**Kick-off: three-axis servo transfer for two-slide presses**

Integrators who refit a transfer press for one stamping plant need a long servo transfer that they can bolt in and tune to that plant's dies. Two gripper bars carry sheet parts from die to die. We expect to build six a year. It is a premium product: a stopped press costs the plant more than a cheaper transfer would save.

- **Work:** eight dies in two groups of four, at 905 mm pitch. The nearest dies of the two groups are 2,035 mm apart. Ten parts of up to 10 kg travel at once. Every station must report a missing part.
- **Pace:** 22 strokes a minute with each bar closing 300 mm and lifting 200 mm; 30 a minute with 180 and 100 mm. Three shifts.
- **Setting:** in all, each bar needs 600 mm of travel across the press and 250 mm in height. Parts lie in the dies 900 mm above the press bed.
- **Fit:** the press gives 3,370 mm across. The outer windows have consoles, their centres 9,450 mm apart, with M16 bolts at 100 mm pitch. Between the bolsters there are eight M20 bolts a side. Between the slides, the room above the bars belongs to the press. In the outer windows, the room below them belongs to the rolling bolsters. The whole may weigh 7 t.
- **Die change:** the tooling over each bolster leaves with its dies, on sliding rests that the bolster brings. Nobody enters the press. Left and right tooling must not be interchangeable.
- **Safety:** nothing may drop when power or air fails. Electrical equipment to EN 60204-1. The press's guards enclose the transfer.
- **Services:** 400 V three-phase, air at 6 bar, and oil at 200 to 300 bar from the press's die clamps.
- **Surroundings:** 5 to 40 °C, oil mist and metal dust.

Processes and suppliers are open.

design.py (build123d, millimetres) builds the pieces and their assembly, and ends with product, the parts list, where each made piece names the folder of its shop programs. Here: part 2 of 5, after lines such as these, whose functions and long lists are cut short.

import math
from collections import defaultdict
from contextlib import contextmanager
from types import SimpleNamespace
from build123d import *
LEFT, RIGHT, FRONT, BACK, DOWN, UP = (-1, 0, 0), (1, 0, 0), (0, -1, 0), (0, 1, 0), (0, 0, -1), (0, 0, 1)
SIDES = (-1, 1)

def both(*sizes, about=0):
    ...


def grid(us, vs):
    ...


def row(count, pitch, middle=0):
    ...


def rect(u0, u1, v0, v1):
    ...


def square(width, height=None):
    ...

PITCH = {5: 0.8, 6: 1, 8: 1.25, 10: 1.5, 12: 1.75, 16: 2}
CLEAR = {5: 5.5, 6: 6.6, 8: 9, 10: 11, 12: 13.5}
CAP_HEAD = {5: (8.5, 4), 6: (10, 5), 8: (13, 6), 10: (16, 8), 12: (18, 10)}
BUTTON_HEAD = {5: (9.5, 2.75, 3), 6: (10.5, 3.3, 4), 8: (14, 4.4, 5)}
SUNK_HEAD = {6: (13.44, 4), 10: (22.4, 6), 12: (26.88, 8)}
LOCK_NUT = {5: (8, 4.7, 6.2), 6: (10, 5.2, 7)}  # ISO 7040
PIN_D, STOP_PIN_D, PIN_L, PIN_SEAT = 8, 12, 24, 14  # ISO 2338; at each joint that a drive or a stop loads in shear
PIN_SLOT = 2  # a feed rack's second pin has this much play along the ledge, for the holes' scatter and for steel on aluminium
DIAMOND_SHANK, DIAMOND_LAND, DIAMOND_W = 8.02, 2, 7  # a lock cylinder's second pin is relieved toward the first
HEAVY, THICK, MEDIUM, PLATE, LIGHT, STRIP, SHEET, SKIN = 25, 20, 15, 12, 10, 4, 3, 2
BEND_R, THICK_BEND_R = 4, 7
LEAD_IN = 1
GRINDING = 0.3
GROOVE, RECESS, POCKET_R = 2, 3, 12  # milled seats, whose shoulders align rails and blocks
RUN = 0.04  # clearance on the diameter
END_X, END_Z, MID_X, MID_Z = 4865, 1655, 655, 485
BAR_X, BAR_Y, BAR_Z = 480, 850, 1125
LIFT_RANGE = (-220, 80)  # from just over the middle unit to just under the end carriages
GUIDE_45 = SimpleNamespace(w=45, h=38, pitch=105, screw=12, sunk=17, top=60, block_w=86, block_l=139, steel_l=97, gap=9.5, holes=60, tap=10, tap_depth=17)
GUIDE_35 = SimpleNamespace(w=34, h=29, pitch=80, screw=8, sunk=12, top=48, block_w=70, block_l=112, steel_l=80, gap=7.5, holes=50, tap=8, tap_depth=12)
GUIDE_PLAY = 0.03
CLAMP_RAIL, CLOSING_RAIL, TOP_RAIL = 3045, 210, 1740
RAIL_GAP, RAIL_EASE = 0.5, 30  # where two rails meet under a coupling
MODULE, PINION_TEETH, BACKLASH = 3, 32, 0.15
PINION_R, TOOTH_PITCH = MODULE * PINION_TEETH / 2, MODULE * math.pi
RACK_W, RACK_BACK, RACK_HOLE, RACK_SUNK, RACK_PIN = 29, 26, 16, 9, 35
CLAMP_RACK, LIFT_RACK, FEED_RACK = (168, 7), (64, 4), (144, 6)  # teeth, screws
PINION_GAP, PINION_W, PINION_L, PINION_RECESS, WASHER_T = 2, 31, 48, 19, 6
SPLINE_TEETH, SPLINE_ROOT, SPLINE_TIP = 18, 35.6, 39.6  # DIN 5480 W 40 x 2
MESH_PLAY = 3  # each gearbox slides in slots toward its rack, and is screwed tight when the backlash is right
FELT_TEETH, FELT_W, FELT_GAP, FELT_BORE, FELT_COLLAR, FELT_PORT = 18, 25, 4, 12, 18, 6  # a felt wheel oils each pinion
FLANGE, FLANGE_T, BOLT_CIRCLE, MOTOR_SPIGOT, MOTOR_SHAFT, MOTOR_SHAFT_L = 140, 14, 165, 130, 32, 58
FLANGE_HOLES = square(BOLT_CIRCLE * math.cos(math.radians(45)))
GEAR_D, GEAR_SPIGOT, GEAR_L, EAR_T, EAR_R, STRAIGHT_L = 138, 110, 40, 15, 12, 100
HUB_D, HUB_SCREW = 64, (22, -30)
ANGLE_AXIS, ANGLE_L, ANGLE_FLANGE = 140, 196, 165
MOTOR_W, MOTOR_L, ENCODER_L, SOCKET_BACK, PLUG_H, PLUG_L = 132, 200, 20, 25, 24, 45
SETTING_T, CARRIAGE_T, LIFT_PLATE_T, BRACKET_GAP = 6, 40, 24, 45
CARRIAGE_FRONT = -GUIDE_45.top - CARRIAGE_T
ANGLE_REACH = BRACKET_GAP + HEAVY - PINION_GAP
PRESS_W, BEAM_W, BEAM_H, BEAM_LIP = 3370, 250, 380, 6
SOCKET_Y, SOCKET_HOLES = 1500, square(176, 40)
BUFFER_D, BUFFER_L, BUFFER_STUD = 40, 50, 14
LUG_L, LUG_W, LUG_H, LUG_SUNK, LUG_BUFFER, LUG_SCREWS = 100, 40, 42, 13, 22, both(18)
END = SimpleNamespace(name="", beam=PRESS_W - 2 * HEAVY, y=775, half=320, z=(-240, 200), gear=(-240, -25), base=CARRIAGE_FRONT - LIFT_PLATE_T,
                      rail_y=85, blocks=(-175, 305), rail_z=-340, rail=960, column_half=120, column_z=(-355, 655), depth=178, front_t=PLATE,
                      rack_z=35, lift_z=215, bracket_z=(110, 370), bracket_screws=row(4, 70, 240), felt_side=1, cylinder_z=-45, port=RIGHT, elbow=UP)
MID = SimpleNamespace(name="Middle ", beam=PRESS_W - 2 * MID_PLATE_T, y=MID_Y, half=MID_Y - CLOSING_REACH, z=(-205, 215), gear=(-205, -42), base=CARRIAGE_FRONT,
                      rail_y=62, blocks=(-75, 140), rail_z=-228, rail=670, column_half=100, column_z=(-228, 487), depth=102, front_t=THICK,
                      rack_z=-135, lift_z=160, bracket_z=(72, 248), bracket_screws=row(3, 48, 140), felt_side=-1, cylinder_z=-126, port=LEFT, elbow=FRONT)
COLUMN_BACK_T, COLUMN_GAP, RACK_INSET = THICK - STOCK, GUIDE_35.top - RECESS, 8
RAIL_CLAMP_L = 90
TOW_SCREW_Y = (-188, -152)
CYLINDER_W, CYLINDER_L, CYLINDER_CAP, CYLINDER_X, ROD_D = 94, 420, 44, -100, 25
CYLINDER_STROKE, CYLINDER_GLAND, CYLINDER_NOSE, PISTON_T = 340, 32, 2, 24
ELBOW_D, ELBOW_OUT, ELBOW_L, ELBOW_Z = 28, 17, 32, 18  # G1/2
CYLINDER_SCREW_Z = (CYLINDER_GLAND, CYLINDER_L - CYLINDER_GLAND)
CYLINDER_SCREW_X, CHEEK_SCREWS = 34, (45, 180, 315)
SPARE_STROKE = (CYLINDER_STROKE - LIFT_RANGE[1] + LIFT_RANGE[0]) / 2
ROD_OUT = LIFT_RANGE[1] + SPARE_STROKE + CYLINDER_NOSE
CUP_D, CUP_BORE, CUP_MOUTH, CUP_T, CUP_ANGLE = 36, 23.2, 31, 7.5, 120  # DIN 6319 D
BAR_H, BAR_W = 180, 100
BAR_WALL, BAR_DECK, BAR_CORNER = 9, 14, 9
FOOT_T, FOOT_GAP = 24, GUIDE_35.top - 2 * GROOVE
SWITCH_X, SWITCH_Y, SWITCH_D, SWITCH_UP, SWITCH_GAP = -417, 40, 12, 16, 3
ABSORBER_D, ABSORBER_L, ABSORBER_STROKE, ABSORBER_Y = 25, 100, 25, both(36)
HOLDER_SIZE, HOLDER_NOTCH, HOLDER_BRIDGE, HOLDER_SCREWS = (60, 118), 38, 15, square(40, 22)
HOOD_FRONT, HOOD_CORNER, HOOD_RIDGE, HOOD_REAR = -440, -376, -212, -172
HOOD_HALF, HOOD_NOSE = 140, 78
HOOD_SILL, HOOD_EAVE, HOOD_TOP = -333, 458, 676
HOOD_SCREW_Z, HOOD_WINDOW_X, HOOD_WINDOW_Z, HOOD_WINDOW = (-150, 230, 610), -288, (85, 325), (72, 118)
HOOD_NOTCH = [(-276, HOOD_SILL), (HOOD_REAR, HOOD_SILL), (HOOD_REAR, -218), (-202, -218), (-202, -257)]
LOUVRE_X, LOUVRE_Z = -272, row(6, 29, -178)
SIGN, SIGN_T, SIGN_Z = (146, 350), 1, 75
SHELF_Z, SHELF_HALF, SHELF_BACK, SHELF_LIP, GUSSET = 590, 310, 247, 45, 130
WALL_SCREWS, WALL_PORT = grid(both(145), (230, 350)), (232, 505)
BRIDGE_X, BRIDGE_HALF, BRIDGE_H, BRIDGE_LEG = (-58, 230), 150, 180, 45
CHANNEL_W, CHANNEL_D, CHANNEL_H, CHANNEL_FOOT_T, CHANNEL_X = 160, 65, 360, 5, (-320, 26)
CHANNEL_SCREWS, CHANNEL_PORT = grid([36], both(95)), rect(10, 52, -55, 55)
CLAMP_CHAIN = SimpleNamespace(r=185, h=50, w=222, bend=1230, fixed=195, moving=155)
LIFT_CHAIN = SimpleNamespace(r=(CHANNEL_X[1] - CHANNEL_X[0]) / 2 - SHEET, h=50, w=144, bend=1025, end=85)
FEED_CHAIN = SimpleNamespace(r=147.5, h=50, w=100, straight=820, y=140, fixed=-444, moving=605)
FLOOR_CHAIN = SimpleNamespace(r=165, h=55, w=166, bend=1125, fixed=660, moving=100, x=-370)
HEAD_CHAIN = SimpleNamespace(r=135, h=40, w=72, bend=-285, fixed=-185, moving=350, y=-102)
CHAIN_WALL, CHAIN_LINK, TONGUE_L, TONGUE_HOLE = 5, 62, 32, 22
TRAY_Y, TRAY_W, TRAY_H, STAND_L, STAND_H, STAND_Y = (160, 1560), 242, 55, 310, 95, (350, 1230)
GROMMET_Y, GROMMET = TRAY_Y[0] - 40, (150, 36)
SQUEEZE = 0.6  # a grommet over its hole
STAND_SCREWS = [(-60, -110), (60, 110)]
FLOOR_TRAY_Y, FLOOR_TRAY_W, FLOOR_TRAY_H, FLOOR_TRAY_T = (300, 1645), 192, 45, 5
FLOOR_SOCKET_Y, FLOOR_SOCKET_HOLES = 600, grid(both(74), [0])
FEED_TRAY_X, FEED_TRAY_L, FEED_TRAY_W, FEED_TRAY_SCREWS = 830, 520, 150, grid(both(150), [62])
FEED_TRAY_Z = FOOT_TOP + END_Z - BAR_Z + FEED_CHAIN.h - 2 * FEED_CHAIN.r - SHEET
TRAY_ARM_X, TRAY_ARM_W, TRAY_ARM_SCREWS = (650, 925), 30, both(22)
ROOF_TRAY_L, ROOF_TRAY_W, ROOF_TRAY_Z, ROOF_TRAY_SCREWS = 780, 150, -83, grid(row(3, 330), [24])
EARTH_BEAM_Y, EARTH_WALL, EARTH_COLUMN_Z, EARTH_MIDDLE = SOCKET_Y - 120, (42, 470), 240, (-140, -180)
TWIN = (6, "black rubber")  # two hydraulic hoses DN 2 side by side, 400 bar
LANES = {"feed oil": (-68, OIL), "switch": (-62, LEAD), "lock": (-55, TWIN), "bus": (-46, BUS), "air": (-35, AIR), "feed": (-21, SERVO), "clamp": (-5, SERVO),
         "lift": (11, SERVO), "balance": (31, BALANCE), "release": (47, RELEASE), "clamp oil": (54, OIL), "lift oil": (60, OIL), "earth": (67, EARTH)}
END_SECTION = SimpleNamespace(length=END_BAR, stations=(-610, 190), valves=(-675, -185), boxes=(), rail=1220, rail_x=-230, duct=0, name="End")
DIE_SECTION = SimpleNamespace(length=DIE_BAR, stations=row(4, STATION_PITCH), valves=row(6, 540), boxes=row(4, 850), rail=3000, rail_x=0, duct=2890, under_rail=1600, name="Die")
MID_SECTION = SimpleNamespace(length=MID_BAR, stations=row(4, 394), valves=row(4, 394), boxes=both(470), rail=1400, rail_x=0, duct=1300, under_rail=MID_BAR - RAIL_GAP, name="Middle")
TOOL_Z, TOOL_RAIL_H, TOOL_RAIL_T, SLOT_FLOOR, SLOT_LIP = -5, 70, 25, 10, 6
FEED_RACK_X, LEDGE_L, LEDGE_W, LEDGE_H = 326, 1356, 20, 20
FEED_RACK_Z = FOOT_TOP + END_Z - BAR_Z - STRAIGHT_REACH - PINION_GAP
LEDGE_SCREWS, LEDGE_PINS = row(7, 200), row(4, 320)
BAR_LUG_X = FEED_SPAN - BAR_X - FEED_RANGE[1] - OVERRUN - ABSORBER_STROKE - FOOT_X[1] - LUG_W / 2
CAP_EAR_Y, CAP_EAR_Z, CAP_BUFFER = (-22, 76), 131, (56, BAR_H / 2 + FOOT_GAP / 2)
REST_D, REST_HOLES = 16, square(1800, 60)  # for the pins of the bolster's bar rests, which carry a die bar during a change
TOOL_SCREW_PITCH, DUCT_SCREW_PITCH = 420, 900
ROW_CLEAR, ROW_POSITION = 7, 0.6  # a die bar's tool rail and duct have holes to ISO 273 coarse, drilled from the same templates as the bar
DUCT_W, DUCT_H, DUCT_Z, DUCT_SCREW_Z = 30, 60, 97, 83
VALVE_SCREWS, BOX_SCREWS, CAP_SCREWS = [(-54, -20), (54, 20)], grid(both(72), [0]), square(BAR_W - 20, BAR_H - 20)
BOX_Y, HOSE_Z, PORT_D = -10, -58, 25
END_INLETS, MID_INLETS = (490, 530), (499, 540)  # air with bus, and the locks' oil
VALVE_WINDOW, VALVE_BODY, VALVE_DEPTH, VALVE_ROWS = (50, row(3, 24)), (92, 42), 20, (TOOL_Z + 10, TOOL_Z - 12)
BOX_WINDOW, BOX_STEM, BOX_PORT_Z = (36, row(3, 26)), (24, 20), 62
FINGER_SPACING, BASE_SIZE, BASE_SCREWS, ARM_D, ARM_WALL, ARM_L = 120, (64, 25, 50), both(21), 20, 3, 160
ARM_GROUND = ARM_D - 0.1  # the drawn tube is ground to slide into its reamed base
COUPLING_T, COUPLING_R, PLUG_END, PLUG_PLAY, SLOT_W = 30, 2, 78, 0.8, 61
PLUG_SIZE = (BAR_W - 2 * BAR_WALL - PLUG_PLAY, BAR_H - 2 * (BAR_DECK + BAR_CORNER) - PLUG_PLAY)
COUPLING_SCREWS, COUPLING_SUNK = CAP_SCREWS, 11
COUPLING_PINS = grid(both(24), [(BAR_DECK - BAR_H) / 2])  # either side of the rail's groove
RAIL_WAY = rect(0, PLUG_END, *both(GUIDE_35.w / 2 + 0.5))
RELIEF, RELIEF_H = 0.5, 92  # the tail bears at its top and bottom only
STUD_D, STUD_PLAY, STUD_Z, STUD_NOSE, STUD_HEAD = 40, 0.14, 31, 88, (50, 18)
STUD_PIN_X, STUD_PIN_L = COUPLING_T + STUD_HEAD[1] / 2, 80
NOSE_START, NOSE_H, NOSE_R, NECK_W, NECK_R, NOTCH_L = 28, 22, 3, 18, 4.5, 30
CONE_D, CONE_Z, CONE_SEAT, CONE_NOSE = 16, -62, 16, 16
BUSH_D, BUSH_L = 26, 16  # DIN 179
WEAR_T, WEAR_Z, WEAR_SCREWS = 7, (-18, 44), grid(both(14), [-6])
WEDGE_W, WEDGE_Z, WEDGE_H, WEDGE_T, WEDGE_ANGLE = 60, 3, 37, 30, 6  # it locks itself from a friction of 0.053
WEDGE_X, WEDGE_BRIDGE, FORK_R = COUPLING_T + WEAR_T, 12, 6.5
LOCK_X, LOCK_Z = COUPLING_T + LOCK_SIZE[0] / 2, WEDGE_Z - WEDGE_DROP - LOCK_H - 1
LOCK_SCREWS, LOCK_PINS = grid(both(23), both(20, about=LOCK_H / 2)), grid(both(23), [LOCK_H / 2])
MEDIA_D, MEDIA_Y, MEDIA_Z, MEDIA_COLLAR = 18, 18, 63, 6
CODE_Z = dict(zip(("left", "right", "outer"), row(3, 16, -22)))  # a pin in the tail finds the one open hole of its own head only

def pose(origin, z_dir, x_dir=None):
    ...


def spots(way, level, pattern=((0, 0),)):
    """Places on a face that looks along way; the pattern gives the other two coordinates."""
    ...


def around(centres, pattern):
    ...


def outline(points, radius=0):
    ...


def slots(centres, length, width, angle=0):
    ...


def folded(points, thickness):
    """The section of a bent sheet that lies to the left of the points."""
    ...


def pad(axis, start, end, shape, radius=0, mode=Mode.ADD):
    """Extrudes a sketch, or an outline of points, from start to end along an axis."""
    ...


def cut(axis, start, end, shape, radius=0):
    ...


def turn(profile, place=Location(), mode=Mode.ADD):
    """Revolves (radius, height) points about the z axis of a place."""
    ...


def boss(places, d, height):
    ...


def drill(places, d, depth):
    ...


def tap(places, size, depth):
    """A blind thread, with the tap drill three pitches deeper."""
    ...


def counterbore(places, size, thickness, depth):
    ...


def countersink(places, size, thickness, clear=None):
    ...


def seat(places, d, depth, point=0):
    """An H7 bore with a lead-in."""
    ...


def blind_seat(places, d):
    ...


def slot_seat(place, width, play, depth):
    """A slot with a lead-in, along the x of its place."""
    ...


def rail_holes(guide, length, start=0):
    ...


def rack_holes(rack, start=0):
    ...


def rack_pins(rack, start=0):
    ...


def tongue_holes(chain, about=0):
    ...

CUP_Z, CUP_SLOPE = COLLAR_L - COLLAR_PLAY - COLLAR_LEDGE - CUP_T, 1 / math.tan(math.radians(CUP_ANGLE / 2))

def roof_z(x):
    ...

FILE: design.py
def make_hood():
    nose, corner = Vector(HOOD_FRONT, HOOD_NOSE), Vector(HOOD_CORNER, HOOD_HALF)
    along = (corner - nose).normalized()
    setback = [(BEND_R + SKIN) * math.tan(math.radians(along.get_angle(Vector(way))) / 2) for way in (BACK, RIGHT)]
    start, end, flat = nose + along * setback[0], corner - along * setback[1], HOOD_CORNER + setback[1]
    section = folded([(HOOD_REAR, HOOD_HALF), corner, nose, (HOOD_FRONT, 0)], SKIN)
    facet = Plane(start, along, along.cross(Vector(UP)))
    with BuildPart() as part:
        pad("z", HOOD_EAVE, HOOD_TOP, section)
        split(bisect_by=Plane(end, z_dir=along))
        cut("y", 0, HOOD_HALF, [(HOOD_FRONT, roof_z(end.X)), (flat, roof_z(end.X)), (flat + 8, roof_z(flat + 8)),
                                (HOOD_RIDGE - 3, roof_z(HOOD_RIDGE - 3)), (HOOD_RIDGE + 4, HOOD_TOP), (HOOD_FRONT, HOOD_TOP)])
        pad("z", HOOD_SILL, HOOD_EAVE, section)
        extrude(facet * outline([(0, HOOD_EAVE), ((end - start).length, HOOD_EAVE), ((end - start).length, roof_z(end.X))]), amount=SKIN, dir=facet.z_dir)
        side = (HOOD_HALF - SKIN, HOOD_HALF)
        cut("y", *side, HOOD_NOTCH)
        for z in HOOD_WINDOW_Z:
            cut("y", *side, around([(HOOD_WINDOW_X, z)], square(*HOOD_WINDOW)), 3)
        cut("y", *side, slots(grid([LOUVRE_X], LOUVRE_Z), 138, 6, 48))
        drill(spots(BACK, HOOD_HALF, grid([-END.depth - PLATE / 2], HOOD_SCREW_Z)), 7, SKIN)
        mirror(about=Plane.XZ)
    return part.part


def make_hood_roof():
    rise = Vector(HOOD_RIDGE - HOOD_FRONT, 0, HOOD_TOP - HOOD_EAVE)
    slope = Plane((HOOD_FRONT, 0, HOOD_EAVE), rise, rise.cross(Vector(BACK)))
    corner = (HOOD_CORNER - HOOD_FRONT) * rise.length / rise.X
    with BuildPart() as part:
        pad("y", *both(HOOD_HALF), folded([(HOOD_FRONT, HOOD_EAVE), (HOOD_RIDGE, HOOD_TOP), (HOOD_REAR, HOOD_TOP)], SKIN))
        for side in SIDES:
            extrude(slope * outline([(0, side * HOOD_NOSE), (corner, side * HOOD_HALF), (0, side * HOOD_HALF)]), amount=SKIN + 1, both=True, mode=Mode.SUBTRACT)
        extrude(slope * slots(grid([rise.length / 2], row(4, 40)), 240, 7), amount=SKIN + 1, both=True, mode=Mode.SUBTRACT)
    return part.part


def make_name_plate():
    with BuildPart() as part:
        pad("z", 0, SIGN_T, square(*SIGN), 3)
    return part.part


# ---------------------------------------------------------------- cable ways

def make_shelf_wall():
    with BuildPart() as part:
        pad("x", 0, LIGHT, rect(*both(SHELF_HALF), END.z[1] + 2, SHELF_Z - STRIP))
        drill(spots(LEFT, 0, WALL_SCREWS), CLEAR[10], LIGHT)
        drill(spots(LEFT, 0, grid(both(WALL_PORT[0]), [WALL_PORT[1]])), 80, LIGHT)
        drill(spots(LEFT, 0, grid(both(EARTH_WALL[0]), [EARTH_WALL[1]])), 6, LIGHT)
    return part.part


def make_shelf():
    with BuildPart() as part:
        pad("y", *both(SHELF_HALF), folded([(CARRIAGE_FRONT, -STRIP), (SHELF_BACK, -STRIP), (SHELF_BACK, SHELF_LIP)], STRIP))
        cut("z", -STRIP, 0, rect(20, 200, -60, 60), 15)
        drill(spots(UP, 0, grid(tongue_holes(CLAMP_CHAIN, BEAM_W / 2), both(CLAMP_CHAIN.moving - TONGUE_HOLE))), CLEAR[5], STRIP)
    return part.part


def make_shelf_gusset():
    with BuildPart() as part:
        pad("y", *both(STRIP / 2), [(12, 0), (GUSSET, 0), (GUSSET, -10), (10, -GUSSET), (0, -GUSSET), (0, -12)])
        cut("y", *both(STRIP / 2), [(20, -20), (GUSSET - 40, -20), (20, 40 - GUSSET)], 6)
    return part.part


def make_bridge():
    with BuildPart() as part:
        pad("x", *BRIDGE_X, folded([(BRIDGE_HALF, 0), (BRIDGE_HALF, BRIDGE_H), (-BRIDGE_HALF, BRIDGE_H), (-BRIDGE_HALF, 0)], STRIP))
        cut("y", *both(BRIDGE_HALF), rect(BRIDGE_X[0] + BRIDGE_LEG, BRIDGE_X[1] - BRIDGE_LEG, -10, BRIDGE_H - BRIDGE_LEG), 6)
        cut("z", BRIDGE_H - STRIP, BRIDGE_H, [(CHANNEL_X[1] - x, y) for x, y in CHANNEL_PORT], 8)
        cut("z", BRIDGE_H - STRIP, BRIDGE_H, rect(80, BRIDGE_X[1] - BRIDGE_LEG, *both(BRIDGE_HALF - BRIDGE_LEG)), 6)
        drill(spots(UP, BRIDGE_H, [(CHANNEL_X[1] - x, y) for x, y in CHANNEL_SCREWS]), CLEAR[6], STRIP)
    return part.part


def make_bridge_portal():
    half, height = BRIDGE_HALF - STRIP, BRIDGE_H - STRIP
    with BuildPart() as part:
        pad("x", *both(STRIP / 2), rect(-half, half, 0, height))
        chamfer(part.edges().filter_by(Axis.X).group_by(Axis.Z)[-1], BEND_R + 1)
        cut("x", *both(STRIP / 2), rect(*both(BRIDGE_HALF - BRIDGE_LEG), -10, height - 28), 6)
    return part.part


def make_chain_channel():
    half = CHANNEL_W / 2
    with BuildPart() as part:
        pad("z", 0, CHANNEL_H, folded([(CHANNEL_D, half), (0, half), (0, -half), (CHANNEL_D, -half)], SHEET))
        drill(spots(LEFT, 0, grid([0], both(79, about=200))), 68, SHEET)
        drill(spots(LEFT, 0, [(0, 200)]), 28, SHEET)
        drill(spots(BACK, half, grid([26], row(6, 41, 235))), 15, CHANNEL_W)
        drill(spots(LEFT, 0, grid(tongue_holes(LIFT_CHAIN), [LIFT_CHAIN.end - TONGUE_HOLE])), CLEAR[5], SHEET)
    return part.part


def make_channel_foot():
    with BuildPart() as part:
        pad("z", -CHANNEL_FOOT_T, 0, rect(-8, CHANNEL_D + 8, -108, 108), 5)
        cut("z", -CHANNEL_FOOT_T, 0, CHANNEL_PORT, 8)
        drill(spots(UP, 0, CHANNEL_SCREWS), CLEAR[6], CHANNEL_FOOT_T)
    return part.part


def trough(width, height, thickness=SHEET):
    return folded([(-width / 2, height), (-width / 2, 0), (width / 2, 0), (width / 2, height)], thickness)


def make_beam_tray():
    with BuildPart() as part:
        pad("y", *TRAY_Y, trough(TRAY_W, TRAY_H))
        drill(spots(UP, SHEET, around(grid([0], STAND_Y), STAND_SCREWS)), 22, SHEET)  # for the driver
        drill(spots(UP, SHEET, grid(tongue_holes(CLAMP_CHAIN), [CLAMP_CHAIN.fixed - TONGUE_HOLE])), CLEAR[5], SHEET)
    return part.part


def make_tray_stand():
    with BuildPart() as part:
        pad("y", *both(STAND_L / 2), trough(TRAY_W + 2 * SHEET, STAND_H))
        cut("x", *both(BEAM_W / 2), slots([(0, 42)], 250, 36))
        drill(spots(UP, SHEET, STAND_SCREWS), CLEAR[8], SHEET)
    return part.part


def make_floor_tray():
    tapped = grid(tongue_holes(FLOOR_CHAIN), [FLOOR_CHAIN.fixed - TONGUE_HOLE]) + around([(0, FLOOR_SOCKET_Y)], FLOOR_SOCKET_HOLES)
    with BuildPart() as part:
        pad("y", *FLOOR_TRAY_Y, trough(FLOOR_TRAY_W, FLOOR_TRAY_H, FLOOR_TRAY_T))
        drill(spots(UP, FLOOR_TRAY_T, tapped), 5, FLOOR_TRAY_T)
        drill(spots(UP, FLOOR_TRAY_T, grid([0], (FLOOR_TRAY_Y[0] + 60, FLOOR_TRAY_Y[1] - 60))), CLEAR[8], FLOOR_TRAY_T)  # screws of the press bed
    return part.part


def make_tow_arm():
    """Takes the floor chain along with a middle carriage"""
    near, far = FLOOR_CHAIN.x + FLOOR_CHAIN.w / 2, FLOOR_CHAIN.x - FLOOR_CHAIN.w / 2
    first, last, tip = TOW_SCREW_Y[0] - 18, TOW_SCREW_Y[1] + 18, FLOOR_CHAIN.moving + TONGUE_L
    with BuildPart() as part:
        pad("z", -LIGHT, 0, [(far, first), (-GUIDE_45.top, first), (-GUIDE_45.top, last), (near, last), (near, tip), (far, tip)], 8)
        drill(spots(UP, 0, grid([CARRIAGE_FRONT + CARRIAGE_T / 2], TOW_SCREW_Y)), CLEAR[8], LIGHT)
        drill(spots(UP, 0, grid(tongue_holes(FLOOR_CHAIN, FLOOR_CHAIN.x), both(FLOOR_CHAIN.moving + TONGUE_HOLE))), 5, LIGHT)
    return part.part


def make_chain_arm():
    """Holds the head chain's lower end on a middle column"""
    end = BAR_X + HEAD_CHAIN.fixed - (MID_X + MID.base - COLUMN_GAP - MID.depth - MID.front_t)
    y = MID.y - BAR_Y + HEAD_CHAIN.y
    outer = y - HEAD_CHAIN.w / 2
    with BuildPart() as part:
        pad("z", *both(LIGHT / 2), [(0, -30), (end - 10, -30), (end - 10, outer), (end + TONGUE_L, outer), (end + TONGUE_L, -85), (0, -85)])
        drill(spots(UP, LIGHT / 2, grid([end + TONGUE_HOLE], tongue_holes(HEAD_CHAIN, y))), 5, LIGHT)
    return part.part


def make_feed_tray():
    with BuildPart() as part:
        pad("x", *both(FEED_TRAY_L / 2), folded([(0, 76), (0, 0), (FEED_TRAY_W, 0), (FEED_TRAY_W, 42)], SHEET))
        drill(spots(FRONT, 0, FEED_TRAY_SCREWS), CLEAR[6], SHEET)
        drill(spots(UP, SHEET, grid(both(FEED_TRAY_X - FEED_CHAIN.moving + TONGUE_HOLE), tongue_holes(FEED_CHAIN, FEED_CHAIN.y - BAR_W / 2))), CLEAR[5], SHEET)
    return part.part


def make_tray_arm():
    with BuildPart() as part:
        pad("z", -LIGHT, 0, rect(*both(TRAY_ARM_W / 2), -BAR_W / 2, BAR_W / 2 + FEED_TRAY_W))
        drill(spots(UP, 0, grid([0], TRAY_ARM_SCREWS)), CLEAR[6], LIGHT)
    return part.part


def make_roof_tray():
    with BuildPart() as part:
        pad("x", *both(ROOF_TRAY_L / 2), folded([(-ROOF_TRAY_W, -22), (-ROOF_TRAY_W, 0), (0, 0), (0, 36)], SHEET))
        drill(spots(BACK, 0, ROOF_TRAY_SCREWS), CLEAR[6], SHEET)
        drill(spots(UP, SHEET, grid(both(HEAD_CHAIN.moving + TONGUE_HOLE), tongue_holes(HEAD_CHAIN, HEAD_CHAIN.y + BAR_W / 2))), CLEAR[5], SHEET)
    return part.part


# ---------------------------------------------------------------- gripper bars

def octagon(width, height, corner):
    u, v = width / 2, height / 2
    return [(corner - u, -v), (u - corner, -v), (u, corner - v), (u, v - corner), (u - corner, v), (corner - u, v), (-u, v - corner), (-u, corner - v)]


BAR_GROOVE = rect(*both(GUIDE_35.w / 2 - GRINDING), -BAR_H / 2, GROOVE - GRINDING - BAR_H / 2)  # as extruded
BAR_OUTSIDE = [BAR_GROOVE[0], *BAR_GROOVE[:0:-1], *octagon(BAR_W, BAR_H, 1.5)[1:], octagon(BAR_W, BAR_H, 1.5)[0]]
BAR_INSIDE = octagon(BAR_W - 2 * BAR_WALL, BAR_H - 2 * BAR_DECK, BAR_CORNER)
TOOL_RAIL_HALF = [(SLOT_FLOOR, 11.5), (TOOL_RAIL_T - SLOT_LIP, 11.5), (TOOL_RAIL_T - SLOT_LIP, 7), (TOOL_RAIL_T, 7), (TOOL_RAIL_T, 18),  # T-slot 14, DIN 650
                  (SLOT_FLOOR, 18), (SLOT_FLOOR, 28), (TOOL_RAIL_T, 28), (TOOL_RAIL_T, TOOL_RAIL_H / 2), (0, TOOL_RAIL_H / 2)]
TOOL_RAIL = TOOL_RAIL_HALF + [(y, -z) for y, z in reversed(TOOL_RAIL_HALF)]


def spread(length, pitch):
    """Screws along a profile, the outer ones 25 from its ends."""
    count = round(length / pitch) + 1
    return row(count, (length - 50) / (count - 1))


def bar_seats(section, hand):
    """The machined seats of rail, rack and stop lug, as (face, its level, depth, outline)"""
    beyond, rail = section.length / 2 + POCKET_R, both((GUIDE_35.w + RUN) / 2)
    seats = [(DOWN, -BAR_H / 2, GROOVE, rect(-beyond, beyond, *rail))]
    if section is END_SECTION:
        seats = [(UP, BAR_H / 2, RECESS, around([(BAR_LUG_X, 0)], square(LUG_W + RUN, BAR_W + 4 * POCKET_R))), (UP, BAR_H / 2, GROOVE, rect(BAR_LUG_X, beyond, *rail)),
                 (BACK, BAR_W / 2, GROOVE, rect(FEED_RACK_X - LEDGE_L / 2 - POCKET_R, beyond, FEED_RACK_Z - LEDGE_H, BAR_H / 2 + 2 * POCKET_R))]
    return [(way, level, depth, [(hand * x, v) for x, v in corners[::hand]]) for way, level, depth, corners in seats]


def bar_windows(section, hand):
    """As (places, diameter, wall)."""
    faces = ((FRONT, -BAR_W / 2, section.valves, TOOL_Z, VALVE_WINDOW, BAR_WALL), (UP, BAR_H / 2, section.boxes, BOX_Y, BOX_WINDOW, BAR_DECK))
    return [(spots(way, level, [(hand * x + dx, v) for x, dx in grid(xs, steps)]), d, wall) for way, level, xs, v, (d, steps), wall in faces if xs]


def bar_tube(section, hand=1):
    """A bar section's extrusion. With hand 1 its +x end points away from the middle of the press."""
    half, at_end, ledge_z = section.length / 2, section is END_SECTION, FEED_RACK_Z - LEDGE_H / 2

    def holes(way, level, pattern):
        return spots(way, level, [(hand * x, v) for x, v in pattern])

    with BuildPart() as part:
        ends = sorted((hand * (COUPLING_T - half), hand * (half - (PLATE if at_end else COUPLING_T))))
        pad("x", *ends, BAR_OUTSIDE)
        cut("x", *ends, BAR_INSIDE)
        for way, level, depth, corners in bar_seats(section, hand):
            cut("y" if way[1] else "z", *sorted((level, level - sum(way) * depth)), corners, POCKET_R)
        for window in bar_windows(section, hand):
            drill(*window)
        for side in [-hand] if at_end else SIDES:
            tap(spots((side, 0, 0), side * (half - COUPLING_T), COUPLING_SCREWS), 8, 19)
            blind_seat(spots((side, 0, 0), side * (half - COUPLING_T), COUPLING_PINS), PIN_D)
        drill(holes(BACK, BAR_W / 2, [(section.rail_x + x, TOOL_Z) for x in spread(section.rail, TOOL_SCREW_PITCH)]), 6, BAR_WALL)
        drill(holes(BACK, BAR_W / 2, grid(section.stations, [HOSE_Z])), PORT_D, BAR_WALL + BAR_CORNER)
        drill(spots(FRONT, -BAR_W / 2, around([(hand * x, TOOL_Z) for x in section.valves], VALVE_SCREWS)), 5, BAR_WALL)
        if at_end:
            drill(holes(UP, BAR_H / 2, grid(rail_holes(GUIDE_35, TOP_RAIL, half - PLATE - TOP_RAIL), [0])), 8, BAR_DECK)
            drill(holes(UP, BAR_H / 2, grid([BAR_LUG_X], LUG_SCREWS)), 10, BAR_DECK)
            drill(holes(BACK, BAR_W / 2, [(FEED_RACK_X + x, ledge_z) for x in LEDGE_SCREWS]), 6, BAR_WALL)
            seat(holes(BACK, BAR_W / 2 - GROOVE, [(FEED_RACK_X + x, ledge_z) for x in LEDGE_PINS]), PIN_D, BAR_WALL)
            drill(holes(BACK, BAR_W / 2, around([(FEED_TRAY_X, FEED_TRAY_Z)], FEED_TRAY_SCREWS)), 6, BAR_WALL)
            drill(holes(DOWN, -BAR_H / 2, grid(TRAY_ARM_X, TRAY_ARM_SCREWS)), 6, BAR_DECK)
            drill(holes(BACK, BAR_W / 2, grid(END_INLETS, [HOSE_Z])), PORT_D, BAR_WALL + BAR_CORNER)
            tap(spots((hand, 0, 0), hand * (half - PLATE), CAP_SCREWS), 8, 21)
        else:
            drill(holes(DOWN, -BAR_H / 2, grid(rail_holes(GUIDE_35, section.under_rail, RAIL_GAP / 2 - half), [0])), 8, BAR_DECK)
            drill(holes(UP, BAR_H / 2, around(grid(section.boxes, [BOX_Y]), BOX_SCREWS)), 5, BAR_DECK)
            tap(holes(FRONT, -BAR_W / 2, grid(spread(section.duct, DUCT_SCREW_PITCH), [DUCT_SCREW_Z])), 6, 12)
        if section is DIE_SECTION:
            seat(holes(DOWN, -BAR_H / 2, REST_HOLES), REST_D, BAR_DECK + BAR_CORNER)
        if section is MID_SECTION:
            drill(holes(FRONT, -BAR_W / 2, around([(0, ROOF_TRAY_Z)], ROOF_TRAY_SCREWS)), 6, BAR_WALL)
            drill(holes(FRONT, -BAR_W / 2, grid(both(*MID_INLETS), [HOSE_Z])), PORT_D, BAR_WALL + BAR_CORNER)
    return part.part


def make_end_bar_left():
    return bar_tube(END_SECTION, -1)


def make_end_bar_right():
    return bar_tube(END_SECTION)


def make_die_bar_left():
    return bar_tube(DIE_SECTION, -1)


def make_die_bar_right():
    return bar_tube(DIE_SECTION)


def make_middle_bar():
    return bar_tube(MID_SECTION)


def make_bar_cap():
    half, top, (near, far) = BAR_W / 2, BAR_H / 2, CAP_EAR_Y
    with BuildPart() as part:
        pad("x", *both(PLATE / 2), [(-half, -top), (half, -top), (half, top - 40), (far, top - 20), (far, CAP_EAR_Z), (near, CAP_EAR_Z), (near, top), (-half, top)], 3)
        drill(spots(RIGHT, PLATE / 2, CAP_SCREWS), CLEAR[8], PLATE)
        drill(spots(RIGHT, PLATE / 2, [CAP_BUFFER]), 10, PLATE)
    return part.part


LEDGE_SEAT, LEDGE_SLOT = spots(UP, 0, grid(rack_pins(FEED_RACK, -FEED_RACK[0] * TOOTH_PITCH / 2), [RACK_BACK - RACK_HOLE]))


def make_rack_ledge():
    with BuildPart() as part:
        pad("x", *both(LEDGE_L / 2), rect(0, LEDGE_W, -LEDGE_H, 0))
        countersink(spots(BACK, LEDGE_W, grid(LEDGE_SCREWS, [-LEDGE_H / 2])), 6, LEDGE_W)
        seat(spots(BACK, LEDGE_W, grid(LEDGE_PINS, [-LEDGE_H / 2])), PIN_D, LEDGE_W)
        drill(spots(UP, 0, grid(rack_holes(FEED_RACK, -FEED_RACK[0] * TOOTH_PITCH / 2), [RACK_BACK - RACK_HOLE])), 8, LEDGE_H)
        seat([LEDGE_SEAT], PIN_D, LEDGE_H)
        slot_seat(LEDGE_SLOT, PIN_D + RUN, PIN_SLOT, PIN_SEAT)
    return part.part


def make_die_tool_rail(section=DIE_SECTION, clear=ROW_CLEAR):
    with BuildPart() as part:
        pad("x", *both(section.rail / 2), TOOL_RAIL)
        countersink(spots(BACK, SLOT_FLOOR, grid(spread(section.rail, TOOL_SCREW_PITCH), [0])), 6, SLOT_FLOOR, clear)
    return part.part


def make_end_tool_rail():
    return make_die_tool_rail(END_SECTION, CLEAR[6])


def make_middle_tool_rail():
    return make_die_tool_rail(MID_SECTION, CLEAR[6])


def make_die_duct(section=DIE_SECTION, clear=ROW_CLEAR):
    screws = grid(spread(section.duct, DUCT_SCREW_PITCH), [DUCT_SCREW_Z - DUCT_Z])
    with BuildPart() as part:
        pad("x", *both(section.duct / 2), square(DUCT_W, DUCT_H))
        cut("x", *both(section.duct / 2), square(DUCT_W - 2 * SKIN, DUCT_H - 2 * SKIN))
        drill(spots(BACK, DUCT_W / 2, screws), clear, SKIN)
        drill(spots(FRONT, -DUCT_W / 2, screws), 13, SKIN)  # for the driver
    return part.part


def make_middle_duct():
    return make_die_duct(MID_SECTION, CLEAR[6])

def coupling_blank():
    """A flange that is screwed and pinned onto the bar's end, with two ribs that stiffen it and centre it in the bar."""
    with BuildPart() as part:
        pad("x", COUPLING_T, PLUG_END, square(*PLUG_SIZE), COUPLING_R)
        cut("x", COUPLING_T, PLUG_END, square(SLOT_W, BAR_H))
        pad("x", 0, COUPLING_T, square(BAR_W, BAR_H), COUPLING_R)
        cut("z", -BAR_H / 2, RECESS - BAR_H / 2, RAIL_WAY)
        counterbore(spots(LEFT, 0, COUPLING_SCREWS), 8, COUPLING_T, COUPLING_SUNK)
        seat(spots(LEFT, 0, [(0, STUD_Z)]), STUD_D, COUPLING_T)
        seat(spots(LEFT, 0, COUPLING_PINS), PIN_D, COUPLING_T)
        drill(spots(LEFT, 0, grid(both(MEDIA_Y), [MEDIA_Z])), MEDIA_D, COUPLING_T)
    return part.part


def make_coupling_head():
    with BuildPart() as part:
        add(coupling_blank())
        seat(spots(LEFT, 0, [(0, CONE_Z)]), BUSH_D, BUSH_L + 1)
        tap(spots(LEFT, 0, grid([0], CODE_Z.values())), 10, 14)
        tap(spots(RIGHT, COUPLING_T, around([(0, LOCK_Z)], LOCK_SCREWS) + WEAR_SCREWS), 6, 15)
        blind_seat(spots(RIGHT, COUPLING_T, around([(0, LOCK_Z)], LOCK_PINS)), PIN_D)
    return part.part


def make_coupling_tail():
    with BuildPart() as part:
        add(coupling_blank())
        cut("x", 0, RELIEF, square(BAR_W, RELIEF_H))
        blind_seat(spots(LEFT, RELIEF, grid([0], CODE_Z.values())), PIN_D)
        seat(spots(LEFT, 0, [(0, CONE_Z)]), CONE_D, CONE_SEAT)
        drill(spots(LEFT, 0, [(0, CONE_Z)]), CLEAR[6], COUPLING_T)
        for side in SIDES:
            seat(spots((0, side, 0), side * PLUG_SIZE[0] / 2, [(STUD_PIN_X, STUD_Z)]), PIN_D, PLUG_SIZE[0] / 2)
    return part.part


def pin_profile(d, seat_l, nose_l, taper):
    """A slip fit, seated below z = 0, with a 15 degree cone at the tip."""
    r = d / 2
    return [(r, -seat_l), (r, nose_l - taper), (r - taper * math.tan(math.radians(15)), nose_l), (0, nose_l)]


STUD_BACK = -COUPLING_T - STUD_HEAD[1]
STUD_PROFILE = [(0, STUD_BACK), (STUD_HEAD[0] / 2, STUD_BACK), (STUD_HEAD[0] / 2, -COUPLING_T), *pin_profile(STUD_D - STUD_PLAY, COUPLING_T, STUD_NOSE, 10)]
CONE_PROFILE = [(0, -CONE_SEAT), *pin_profile(CONE_D - RUN, CONE_SEAT, CONE_NOSE, 9)]
WEDGE_SLOPE = math.tan(math.radians(WEDGE_ANGLE))
WINGS = Pos(0, 0, WEDGE_X + WEDGE_T - (STUD_Z - WEDGE_Z) * WEDGE_SLOPE) * Rot(0, WEDGE_ANGLE, 0)
NOSE_FLATS = [rect(*sorted((side * NOSE_H / 2, side * STUD_D)), NOSE_START, STUD_NOSE + 2 * NOSE_R) for side in SIDES]
NOTCHES = [rect(*sorted((side * NECK_W / 2, side * (STUD_D / 2 + 2 * NECK_R))), -NOTCH_L, 0) for side in SIDES]
FORK = rect(*both(NECK_W / 2 + NECK_R), WEDGE_BRIDGE, WEDGE_H + 2 * FORK_R)


def make_pull_stud():
    """The wedge pulls on two slanted wings, either side of a neck with round roots. A pin through the head keeps the nose level."""
    with BuildPart() as part:
        turn(STUD_PROFILE)
        for flat in NOSE_FLATS:
            cut("y", *both(STUD_D / 2), flat, NOSE_R)
        for notch in NOTCHES:
            extrude(WINGS * (Plane.YZ * outline(notch, NECK_R)), amount=STUD_D / 2, both=True, mode=Mode.SUBTRACT)
        drill(spots(BACK, STUD_HEAD[0] / 2, [(0, -STUD_PIN_X)]), PIN_D + 0.2, STUD_HEAD[0])
    return part.part


def make_locating_cone():
    with BuildPart() as part:
        turn(CONE_PROFILE)
        tap(spots(DOWN, -CONE_SEAT), 6, 13)
    return part.part


def make_lock_wedge():
    """A fork that rises on the wear plate, astride the stud's neck, and draws the two flanges together."""
    with BuildPart() as part:
        pad("y", *both(WEDGE_W / 2), [(0, 0), (WEDGE_T, 0), (WEDGE_T - WEDGE_H * WEDGE_SLOPE, WEDGE_H), (0, WEDGE_H)])
        cut("x", 0, WEDGE_T, FORK, FORK_R)
        drill(spots(DOWN, 0, [(WEDGE_T / 2, 0)]), 10, WEDGE_BRIDGE)
    return part.part


def make_wear_plate():
    """Keeps the wedge off the aluminium."""
    with BuildPart() as part:
        pad("x", 0, WEAR_T, rect(*both(WEDGE_W / 2), *WEAR_Z))
        cut("x", 0, WEAR_T, slots([(0, STUD_Z + STUD_D / 2)], 2 * STUD_D + 1, STUD_D + 1, 90))
        countersink(spots(RIGHT, WEAR_T, WEAR_SCREWS), 6, WEAR_T)
    return part.part


def make_finger_base():
    length, thickness, height = BASE_SIZE
    with BuildPart() as part:
        pad("y", 0, thickness, square(length, height))
        seat(spots(BACK, thickness), ARM_D, thickness)
        drill(spots(BACK, thickness, grid(BASE_SCREWS, [0])), CLEAR[8], thickness)
        drill(spots(UP, height / 2, [(0, thickness / 2)]), 8, height / 2)
    return part.part


def make_finger_arm():
    with BuildPart() as part:
        turn(rect(ARM_D / 2 - ARM_WALL, ARM_GROUND / 2, 0, ARM_L))
    return part.part


# ---------------------------------------------------------------- bought parts

def hex_socket(top, across, depth):
    with BuildSketch() as sketch:
        RegularPolygon(across / 2, 6, major_radius=False)
    cut("z", top - depth, top, sketch.sketch)


def make_screw(size, length):
    head, key = CAP_HEAD[size]
    with BuildPart() as part:
        turn([(0, -length), (size / 2, -length), (size / 2, 0), (head / 2, 0), (head / 2, size), (0, size)])
        hex_socket(size, key, 0.55 * size)
    return part.part


def make_button_screw(size, length):
    head, height, key = BUTTON_HEAD[size]
    with BuildPart() as part:
        turn([(0, -length), (size / 2, -length), (size / 2, 0), (head / 2, 0), (head / 2, 0.3 * height), (0.7 * key, height), (0, height)])
        hex_socket(height, key, 0.6 * height)
    return part.part


def make_countersunk_screw(size, length):
    head, key = SUNK_HEAD[size]
    with BuildPart() as part:
        turn([(0, -length), (size / 2, -length), (size / 2, (size - head) / 2), (head / 2, 0), (0, 0)])
        hex_socket(0, key, 0.44 * size)
    return part.part


def make_set_screw(size, length):
    with BuildPart() as part:
        turn([(0, -length), (size / 2 - PITCH[size], -length), (size / 2, PITCH[size] - length), (size / 2, 0), (0, 0)])
        hex_socket(0, size / 2, 4)
    return part.part


def make_lock_nut(size):
    across, hexagon, height = LOCK_NUT[size]
    with BuildPart() as part:
        with BuildSketch():
            RegularPolygon(across / 2, 6, major_radius=False)
        extrude(amount=hexagon)
        turn([(0, hexagon), (0.47 * across, hexagon), (0.4 * across, height), (0, height)])
        drill(spots(UP, height), size, height)
    return part.part


def make_dowel(d, length):
    with BuildPart() as part:
        boss(spots(UP, 0), d, length)
        chamfer(part.edges().filter_by(GeomType.CIRCLE), d / 10)
    return part.part


def make_diamond_pin():
    """A p6 shank below z = 0, and a head that bears on two lands along y only. The floors of its two blind seats shut it in."""
    shank, head, land = DIAMOND_SHANK / 2, (PIN_D - RUN) / 2, DIAMOND_LAND / 2
    edge = math.sqrt(head ** 2 - land ** 2)
    with BuildPart() as part:
        turn([(0, -PIN_SEAT), (shank - LEAD_IN, -PIN_SEAT), (shank, LEAD_IN - PIN_SEAT), (shank, 0), (head, 0), (head, PIN_SEAT - LEAD_IN), (head - LEAD_IN, PIN_SEAT), (0, PIN_SEAT)])
        for side in SIDES:
            cut("z", 0, PIN_SEAT, [(side * x, side * y) for x, y in ((land, PIN_D), (land, edge), (DIAMOND_W / 2, 0), (land, -edge), (land, -PIN_D), (PIN_D, 0))])
    return part.part


def make_cone_bush():
    with BuildPart() as part:
        turn([(0, -BUSH_L), (BUSH_D / 2 - LEAD_IN, -BUSH_L), (BUSH_D / 2, LEAD_IN - BUSH_L), (BUSH_D / 2, 0), (0, 0)])
        seat(spots(UP, 0), CONE_D, BUSH_L)
    return part.part


def rail_section(guide, play=0):
    """A foot, a waist and a head that the block's ball rows grip."""
    w, h = guide.w / 2 + play, guide.h
    half = [(w, 0), (w, 0.3 * h), (w - 4, 0.3 * h + 4), (w - 4, 0.7 * h - 4), (w, 0.7 * h), (w, h - 3), (w - 3 - play, h + play)]
    return half + [(-y, z) for y, z in reversed(half)]


def make_rail(guide, length, eased=0):
    """With eased, its ends taper by 0.3 a side over that length."""
    with BuildPart() as part:
        pad("x", eased, length - eased, rail_section(guide))
        for start, end in ((eased, 0), (length - eased, length)) if eased else ():
            loft([Plane.YZ.offset(x) * outline(rail_section(guide, play)) for x, play in ((start, 0), (end, -0.3))], ruled=True)
        counterbore(spots(UP, guide.h, grid(rail_holes(guide, length), [0])), guide.screw, guide.h, guide.sunk)
    return part.part


def make_block(guide):
    with BuildPart() as part:
        pad("x", *both(guide.steel_l / 2), rect(*both(guide.block_w / 2), guide.gap, guide.top))
        pad("x", *both(guide.block_l / 2), rect(*both(guide.block_w / 2 - 1), guide.gap, guide.top - 1.5))  # end caps with wipers
        cut("x", *both(guide.block_l / 2), rail_section(guide, GUIDE_PLAY))
        boss(spots(RIGHT, guide.block_l / 2, [(0, guide.top - 10)]), 8, 10)  # grease nipple
        drill(spots(UP, guide.top, square(guide.holes)), guide.tap, guide.tap_depth)
    return part.part


def make_roller_block():
    """Two rollers carry the rail and four, sprung by 0.3, run in its waist; the body clears it by 1."""
    guide, axles = GUIDE_35, both(40)
    low, high, waist = 0.3 * guide.h, 0.7 * guide.h, guide.w / 2 + GUIDE_PLAY + 6
    with BuildPart() as part:
        pad("x", *both(guide.block_l / 2), rect(*both(guide.block_w / 2), guide.gap, guide.top))
        cut("x", *both(guide.block_l / 2), rect(*both(guide.w / 2 + 1), 0, guide.h + 1))
        for x in axles:
            cut("z", guide.h, guide.top - 2, around([(x, 0)], square(18, 24)))
        boss(spots(BACK, -12, grid(axles, [guide.h + GUIDE_PLAY + 8])), 16, 24)
        for place in spots(UP, 0, grid(axles, both(waist))):
            turn([(0, low), (6, low), (10, low + 4), (10, high - 4), (6, high), (0, high)], place)
        drill(spots(UP, guide.top, square(guide.holes)), guide.tap, guide.tap_depth)
    return part.part


def make_rail_clamp():
    """Springs wedge it onto its rail when its air is let off"""
    guide = GUIDE_35
    with BuildPart() as part:
        pad("x", *both(RAIL_CLAMP_L / 2), rect(*both(guide.block_w / 2), guide.gap, guide.top), 3)
        cut("x", *both(RAIL_CLAMP_L / 2), rail_section(guide, 0.2))
        drill(spots(UP, guide.top, square(guide.holes)), guide.tap, guide.tap_depth)
    return part.part


def make_rack(rack):
    slope, root = math.tan(math.radians(20)), -1.25 * MODULE
    low, high = TOOTH_PITCH / 4 + root * slope, TOOTH_PITCH / 4 + MODULE * slope
    tooth = [(low, root), (high, MODULE), (TOOTH_PITCH - high, MODULE), (TOOTH_PITCH - low, root)]
    length = rack[0] * TOOTH_PITCH
    with BuildPart() as part:
        pad("z", 0, RACK_W, [(0, -RACK_BACK), (0, root), *around([(k * TOOTH_PITCH, 0) for k in range(rack[0])], tooth), (length, root), (length, -RACK_BACK)])
        counterbore(spots(UP, RACK_W, grid(rack_holes(rack), [-RACK_HOLE])), 8, RACK_W, RACK_SUNK)
        drill(spots(UP, RACK_W, grid(rack_pins(rack), [-RACK_HOLE])), PIN_D, RACK_W)
    return part.part


def toothed(flank, count):
    """A wheel's outline from the (radius, angle) points of one flank, root first."""
    tooth = [(r, -a) for r, a in flank] + flank[::-1]
    return [(r * math.cos(k * math.tau / count + a), r * math.sin(k * math.tau / count + a)) for k in range(count) for r, a in tooth]


def spline(play=0):
    pitch = math.tau / SPLINE_TEETH
    return toothed([((SPLINE_ROOT - play) / 2, 0.34 * pitch), ((SPLINE_TIP - play) / 2, 0.16 * pitch)], SPLINE_TEETH)


def gear_outline(teeth):
    pitch_r = MODULE * teeth / 2
    base = pitch_r * math.cos(math.radians(20))

    def involute(radius):
        angle = math.acos(min(base / radius, 1))
        return math.tan(angle) - angle

    radii = (pitch_r + k * MODULE for k in (-1.25, -0.8, -0.4, 0, 0.5, 1))
    return toothed([(r, (TOOTH_PITCH / 2 - BACKLASH) / (2 * pitch_r) + involute(pitch_r) - involute(r)) for r in radii], teeth)


def make_pinion():
    with BuildPart() as part:
        pad("z", 0, PINION_W, gear_outline(PINION_TEETH))
        boss(spots(UP, 0), 64, PINION_L)
        drill(spots(DOWN, 0), 54, PINION_RECESS)
        cut("z", 0, PINION_L, spline())
        seat(spots(UP, PINION_L), math.ceil(SPLINE_TIP), 2)
    return part.part


def make_felt_wheel():
    with BuildPart() as part:
        pad("z", 0, FELT_W, gear_outline(FELT_TEETH))
        drill(spots(UP, FELT_W), FELT_BORE, FELT_W)
    return part.part


def make_felt_axle(reach):
    """Oil enters at its foot, and leaves by a cross hole under the felt."""
    collar, journal, start, end = FELT_COLLAR / 2, FELT_BORE / 2 - RUN, reach - FELT_W - 0.1, reach + 0.1
    with BuildPart() as part:
        turn([(0, -11), (4, -11), (4, 0), (collar, 0), (collar, start), (journal, start), (journal, end), (collar, end), (collar, reach + 2), (0, reach + 2)])
        drill(spots(UP, reach - 5), 3, reach - 7)
        drill(spots(RIGHT, collar, grid([0], (FELT_PORT, reach - FELT_W / 2))), 2.5, collar)
    return part.part


def make_gear_housing(holes):
    """The planetary stage with its output bearings and shaft seal, on a slotted flange."""
    spigot = (GEAR_SPIGOT - RUN) / 2
    with BuildPart() as part:
        pad("z", 0, EAR_T, square(*(2 * (reach + EAR_R) for reach in max(holes))), EAR_R)
        turn([(0, -15), (spigot - LEAD_IN, -15), (spigot, LEAD_IN - 15), (spigot, 0), (GEAR_D / 2, 0), (GEAR_D / 2, GEAR_L), (0, GEAR_L)])
        turn([(0, -15), (25.02, -15), (25.02, 10), (52, 10), (52, GEAR_L), (0, GEAR_L)], mode=Mode.SUBTRACT)
        cut("z", 0, EAR_T, slots(holes, CLEAR[10] + MESH_PLAY, CLEAR[10]))
    return part.part


def motor_flange(place):
    """The face of a gearbox that takes the motor."""
    extrude(place * outline(square(FLANGE), 8), amount=22, dir=-Plane(place).z_dir)
    drill([place * Pos(x, y) for x, y in FLANGE_HOLES], 10, 22)
    seat([place], MOTOR_SPIGOT, 4)
    drill([place * spot for spot in spots(BACK, FLANGE / 2, [HUB_SCREW])], 12, FLANGE / 2)  # for the hub's screw


def make_motor_adapter():
    with BuildPart() as part:
        boss(spots(UP, GEAR_L), 124, STRAIGHT_L - GEAR_L)
        motor_flange(Pos(0, 0, STRAIGHT_L))
        drill(spots(UP, STRAIGHT_L), HUB_D + RUN, STRAIGHT_L)
    return part.part


ANGLE_INPUT = pose((ANGLE_FLANGE, 0, ANGLE_AXIS), RIGHT, UP)


def make_bevel_housing():
    with BuildPart() as part:
        turn([(0, GEAR_L), (60, GEAR_L), (60, GEAR_L + 18), (52, GEAR_L + 28), (52, ANGLE_L - 14), (42, ANGLE_L), (0, ANGLE_L)])
        turn([(0, -ANGLE_FLANGE), (40, -ANGLE_FLANGE), (40, 56 - ANGLE_FLANGE), (56, -75), (58, 0), (0, 0)], ANGLE_INPUT)
        motor_flange(ANGLE_INPUT)
        drill(spots(DOWN, GEAR_L), 88, ANGLE_L - GEAR_L - 18)
        drill(spots(UP, ANGLE_L), 40, 18)
        drill([ANGLE_INPUT], HUB_D + RUN, ANGLE_FLANGE)
    return part.part


def make_bearing_cap():
    with BuildPart() as part:
        turn([(10.02, -18), (20, -18), (20, 0), (25, 0), (24, 4), (0, 4), (0, -2), (10.02, -2)])
    return part.part


def make_output_shaft(reach):
    """With its spline and the planet carrier; in the right-angle gearbox also the crown wheel."""
    end, shoulder = PINION_RECESS + 1 - reach, PINION_L - reach
    crown = [(12, 30), (12, ANGLE_AXIS - 34), (40, ANGLE_AXIS - 34), (40, ANGLE_AXIS - 20.5), (20, ANGLE_AXIS - 10.5), (10, ANGLE_AXIS - 10.5), (10, ANGLE_L - 3), (0, ANGLE_L - 3)]
    with BuildPart() as part:
        turn([(0, shoulder), (25, shoulder), (25, 10.05), (48, 10.05), (48, 30), *(crown if reach == ANGLE_REACH else [(0, 30)])])
        pad("z", end, shoulder, spline(RUN))
        drill(spots(DOWN, end), 12, 26)
    return part.part


def make_input_shaft(angled=False):
    """The clamping hub for the motor shaft, with the sun or bevel pinion; z = 0 is the motor's flange."""
    tip = 20 - ANGLE_FLANGE
    pinion = [(0, tip), (10, tip), (20, tip + 20), (15, tip + 22), (15, -64)] if angled else [(0, 30.5 - STRAIGHT_L), (12, 30.5 - STRAIGHT_L), (12, -64)]
    with BuildPart() as part:
        turn([*pinion, (HUB_D / 2, -64), (HUB_D / 2, -8), (0, -8)])
        seat(spots(UP, -8), MOTOR_SHAFT, MOTOR_SHAFT_L - 6)
        cut("y", -1, 1, rect(0, HUB_D, -MOTOR_SHAFT_L, 0))
        counterbore(spots(BACK, HUB_D / 2, [HUB_SCREW]), 6, HUB_D / 2, HUB_D / 2 - 7)
        drill(spots(BACK, 0, [HUB_SCREW]), 6, HUB_D / 2)
    return part.part


def make_motor(length):
    """Stator housing with bearings, holding brake, encoder cap and an M23 socket."""
    with BuildPart() as part:
        pad("z", FLANGE_T, length, octagon(MOTOR_W, MOTOR_W, 14))
        drill(spots(UP, length, FLANGE_HOLES), 22, length)
        pad("z", 0, FLANGE_T, square(FLANGE), 8)
        turn([(0, -3.5), (MOTOR_SPIGOT / 2 - 0.5, -3.5), ((MOTOR_SPIGOT - RUN) / 2, -3), ((MOTOR_SPIGOT - RUN) / 2, 0), (0, 0)])
        turn([(0, length), (46, length), (42, length + ENCODER_L), (26, length + ENCODER_L), (24, length + ENCODER_L - 3), (0, length + ENCODER_L - 3)])
        boss(spots(RIGHT, MOTOR_W / 2, [(0, length - SOCKET_BACK)]), 23, 10)
        drill(spots(UP, FLANGE_T, FLANGE_HOLES), CLEAR[10], FLANGE_T)
        turn([(0, -4), (17.52, -4), (17.52, 20), (39, 20), (39, length - 22), (10.02, length - 22), (10.02, length + 8), (0, length + 8)], mode=Mode.SUBTRACT)
    return part.part


def make_rotor(length):
    """Shaft, magnet stack, brake disc and encoder stub."""
    r = MOTOR_SHAFT / 2
    with BuildPart() as part:
        turn([(0, -MOTOR_SHAFT_L), (r - LEAD_IN, -MOTOR_SHAFT_L), (r, LEAD_IN - MOTOR_SHAFT_L), (r, -2), (17.5, -2), (17.5, 20.05), (38, 20.05), (38, length - 50),
              (14, length - 50), (14, length - 30), (36, length - 30), (36, length - 22.05), (10, length - 22.05), (10, length + 6), (0, length + 6)])
    return part.part


def make_motor_plug():
    with BuildPart() as part:
        boss(spots(UP, 0), 28, PLUG_H + 13)
        boss(spots(RIGHT, 0, [(0, PLUG_H)]), 22, PLUG_L)
        drill(spots(DOWN, 0), 23, 11)
    return part.part


def elbow(unit):
    """Where the elbow on a balance cylinder's port turns, and the way that its hose leaves."""
    return pose(Vector(unit.port) * (CYLINDER_W / 2 + ELBOW_OUT) + (0, 0, ELBOW_Z), unit.elbow)


BALANCE_AIR = {"in": elbow(END) * Pos(0, 0, ELBOW_L - 3), "out": Pos(ROD_D, 0, 2 * CYLINDER_GLAND)}  # from the hose to the room under the piston


def make_balance_cylinder(unit):
    port = pose(elbow(unit).position, unit.port)
    with BuildPart() as part:
        pad("z", 0, CYLINDER_L, octagon(CYLINDER_W - 4, CYLINDER_W - 4, 10))
        for z in (0, CYLINDER_L - CYLINDER_CAP):
            pad("z", z, z + CYLINDER_CAP, square(CYLINDER_W), 6)
        boss(spots(DOWN, 0), 45, CYLINDER_NOSE)
        extrude(port * outline(square(ELBOW_D + 2), 3), amount=ELBOW_OUT, both=True)
        boss([elbow(unit)], ELBOW_D, ELBOW_L)
        if unit is END:  # a silencer on the breather; under the bars it has a flush filter
            turn([(0, 0), (7, 0), (7, 8), (11, 8), (11, 24), (8, 28), (0, 28)], Pos(0, 25, CYLINDER_L))
        drill(spots(DOWN, CYLINDER_GLAND), 80, CYLINDER_STROKE + PISTON_T)
        drill(spots(DOWN, -CYLINDER_NOSE), ROD_D + 0.1, CYLINDER_CAP)
        drill(spots(UP, CYLINDER_GLAND), 44, CYLINDER_GLAND - 8)
        drill([port * Pos(0, 0, 9)], 17, CYLINDER_W / 2 + ELBOW_OUT)
        drill([elbow(unit) * Pos(0, 0, ELBOW_L)], 16, ELBOW_L)
        drill(spots(UP, CYLINDER_L, square(72)), 13, 5)  # tie screws
        drill(spots(UP, CYLINDER_L + 28, [(0, 25)]), 10, 28 + CYLINDER_CAP)
        drill(spots(FRONT, -CYLINDER_W / 2, grid(both(CYLINDER_SCREW_X), CYLINDER_SCREW_Z)), 8, 18)
    return part.part


def make_balance_rod():
    piston = ROD_OUT + CYLINDER_GLAND + SPARE_STROKE - LIFT_RANGE[0]
    with BuildPart() as part:
        turn([(0, 0), (ROD_D / 2, 0), (ROD_D / 2, piston), (39.95, piston), (39.95, piston + PISTON_T), (0, piston + PISTON_T)])
        drill(spots(DOWN, 0), 12, 24)
    return part.part


def make_conical_seat():
    bore, mouth = CUP_BORE / 2, CUP_MOUTH / 2
    with BuildPart() as part:
        turn([(mouth, 0), (CUP_D / 2, 0), (CUP_D / 2, CUP_T), (bore, CUP_T), (bore, (mouth - bore) * CUP_SLOPE)])
    return part.part


def make_buffer():
    with BuildPart() as part:
        turn([(0, -BUFFER_STUD), (5, -BUFFER_STUD), (5, 0), (BUFFER_D / 2, 0), (BUFFER_D / 2, BUFFER_L - 6), (BUFFER_D / 2 - 5, BUFFER_L), (0, BUFFER_L)])
    return part.part


def make_shock_absorber():
    """With its lock nut. Its nose, at z = 0, is flush with the holder, which is the dead stop."""
    nut = -HOLDER_SIZE[0]
    with BuildPart() as part:
        boss(spots(DOWN, 0), ABSORBER_D, ABSORBER_L)
        with BuildSketch(Plane.XY.offset(nut)):
            RegularPolygon(15, 6, major_radius=False)
        extrude(amount=-8)
        drill(spots(UP, 0), 10 + RUN, 2 * ABSORBER_STROKE + 1)
    return part.part


def make_absorber_rod():
    with BuildPart() as part:
        boss(spots(UP, -ABSORBER_STROKE), 10, 2 * ABSORBER_STROKE)
    return part.part


def make_reference_switch():
    """With its lock nut. The bar's end passes under it near the inner limit of the feed."""
    with BuildPart() as part:
        boss(spots(DOWN, SWITCH_UP), SWITCH_D, SWITCH_UP + FOOT_T + FOOT_GAP - SWITCH_GAP)
        with BuildSketch():
            RegularPolygon(8.5, 6, major_radius=False)
        extrude(amount=4)
    return part.part


def chain_side(chain, runs, inset):
    """A chain seen from the side: its bend about the origin toward +x, one run at -y and one at +y."""
    outer, inner = chain.r - inset, chain.r - chain.h + inset
    with BuildSketch() as sketch:
        Circle(outer)
        Circle(inner, mode=Mode.SUBTRACT)
        split(bisect_by=Plane.YZ)
        for side, run in zip(SIDES, runs):
            with Locations((-run / 2, side * (outer + inner) / 2)):
                Rectangle(run, outer - inner)
        if not inset:  # joints between the links
            count = round(math.pi * outer / CHAIN_LINK)
            with PolarLocations(outer, count, 90 / count - 90, 180):
                Rectangle(1.5, 1.5, mode=Mode.SUBTRACT)
            with Locations(*[(-x, side * outer) for side, run in zip(SIDES, runs) for x in range(CHAIN_LINK // 2, int(run) - 10, CHAIN_LINK)]):
                Rectangle(1.5, 1.5, mode=Mode.SUBTRACT)
    return sketch.sketch


def make_chain(chain, runs, lies_on=False):
    """An enclosed energy chain with a tongue at each end; with lies_on the second is on the inner wall."""
    levels = (-chain.r, chain.r - (chain.h if lies_on else CHAIN_WALL))
    with BuildPart() as part:
        pad("z", *both(chain.w / 2), chain_side(chain, runs, 0))
        cut("z", *both(chain.w / 2 - CHAIN_WALL), chain_side(chain, runs, CHAIN_WALL))
        for run, y in zip(runs, levels):
            pad("y", y, y + CHAIN_WALL, rect(-run - TONGUE_L, -run, *both(tongue_holes(chain)[1] + 9)))
            drill(spots(FRONT, y, grid([-run - TONGUE_HOLE], tongue_holes(chain))), CLEAR[5], CHAIN_WALL)
    return part.part


def make_beam_socket():
    with BuildPart() as part:
        pad("z", -6, 0, square(192, 58), 5)
        pad("z", -48, -6, square(156, 48), 6)
        cut("z", -48, -22, square(146, 38), 3)
        pad("z", -44, -22, rect(-73, -66, -5, 5))  # coding key
        drill(spots(UP, 0, SOCKET_HOLES), CLEAR[6], 6)
    return part.part


def make_grommet():
    with BuildPart() as part:
        pad("z", -LIGHT, 0, slots([(0, 0)], *(size + SQUEEZE for size in GROMMET)))
        pad("z", 0, 3, slots([(0, 0)], *(size + 10 for size in GROMMET)))
        for lane, (d, _) in LANES.values():
            drill(spots(UP, 3, [(lane, 0)]), d, LIGHT + 3)
        cut("z", -LIGHT, 3, slots([(LANES["lock"][0], 0)], 2 * TWIN[0], TWIN[0], 90))
    return part.part


def make_port_grommet():
    r = (PORT_D + SQUEEZE) / 2
    with BuildPart() as part:
        turn([(10.5, -BAR_WALL), (r, -BAR_WALL), (r, 0), (r + 2, 0), (r + 2, 2), (10.5, 2)])
    return part.part
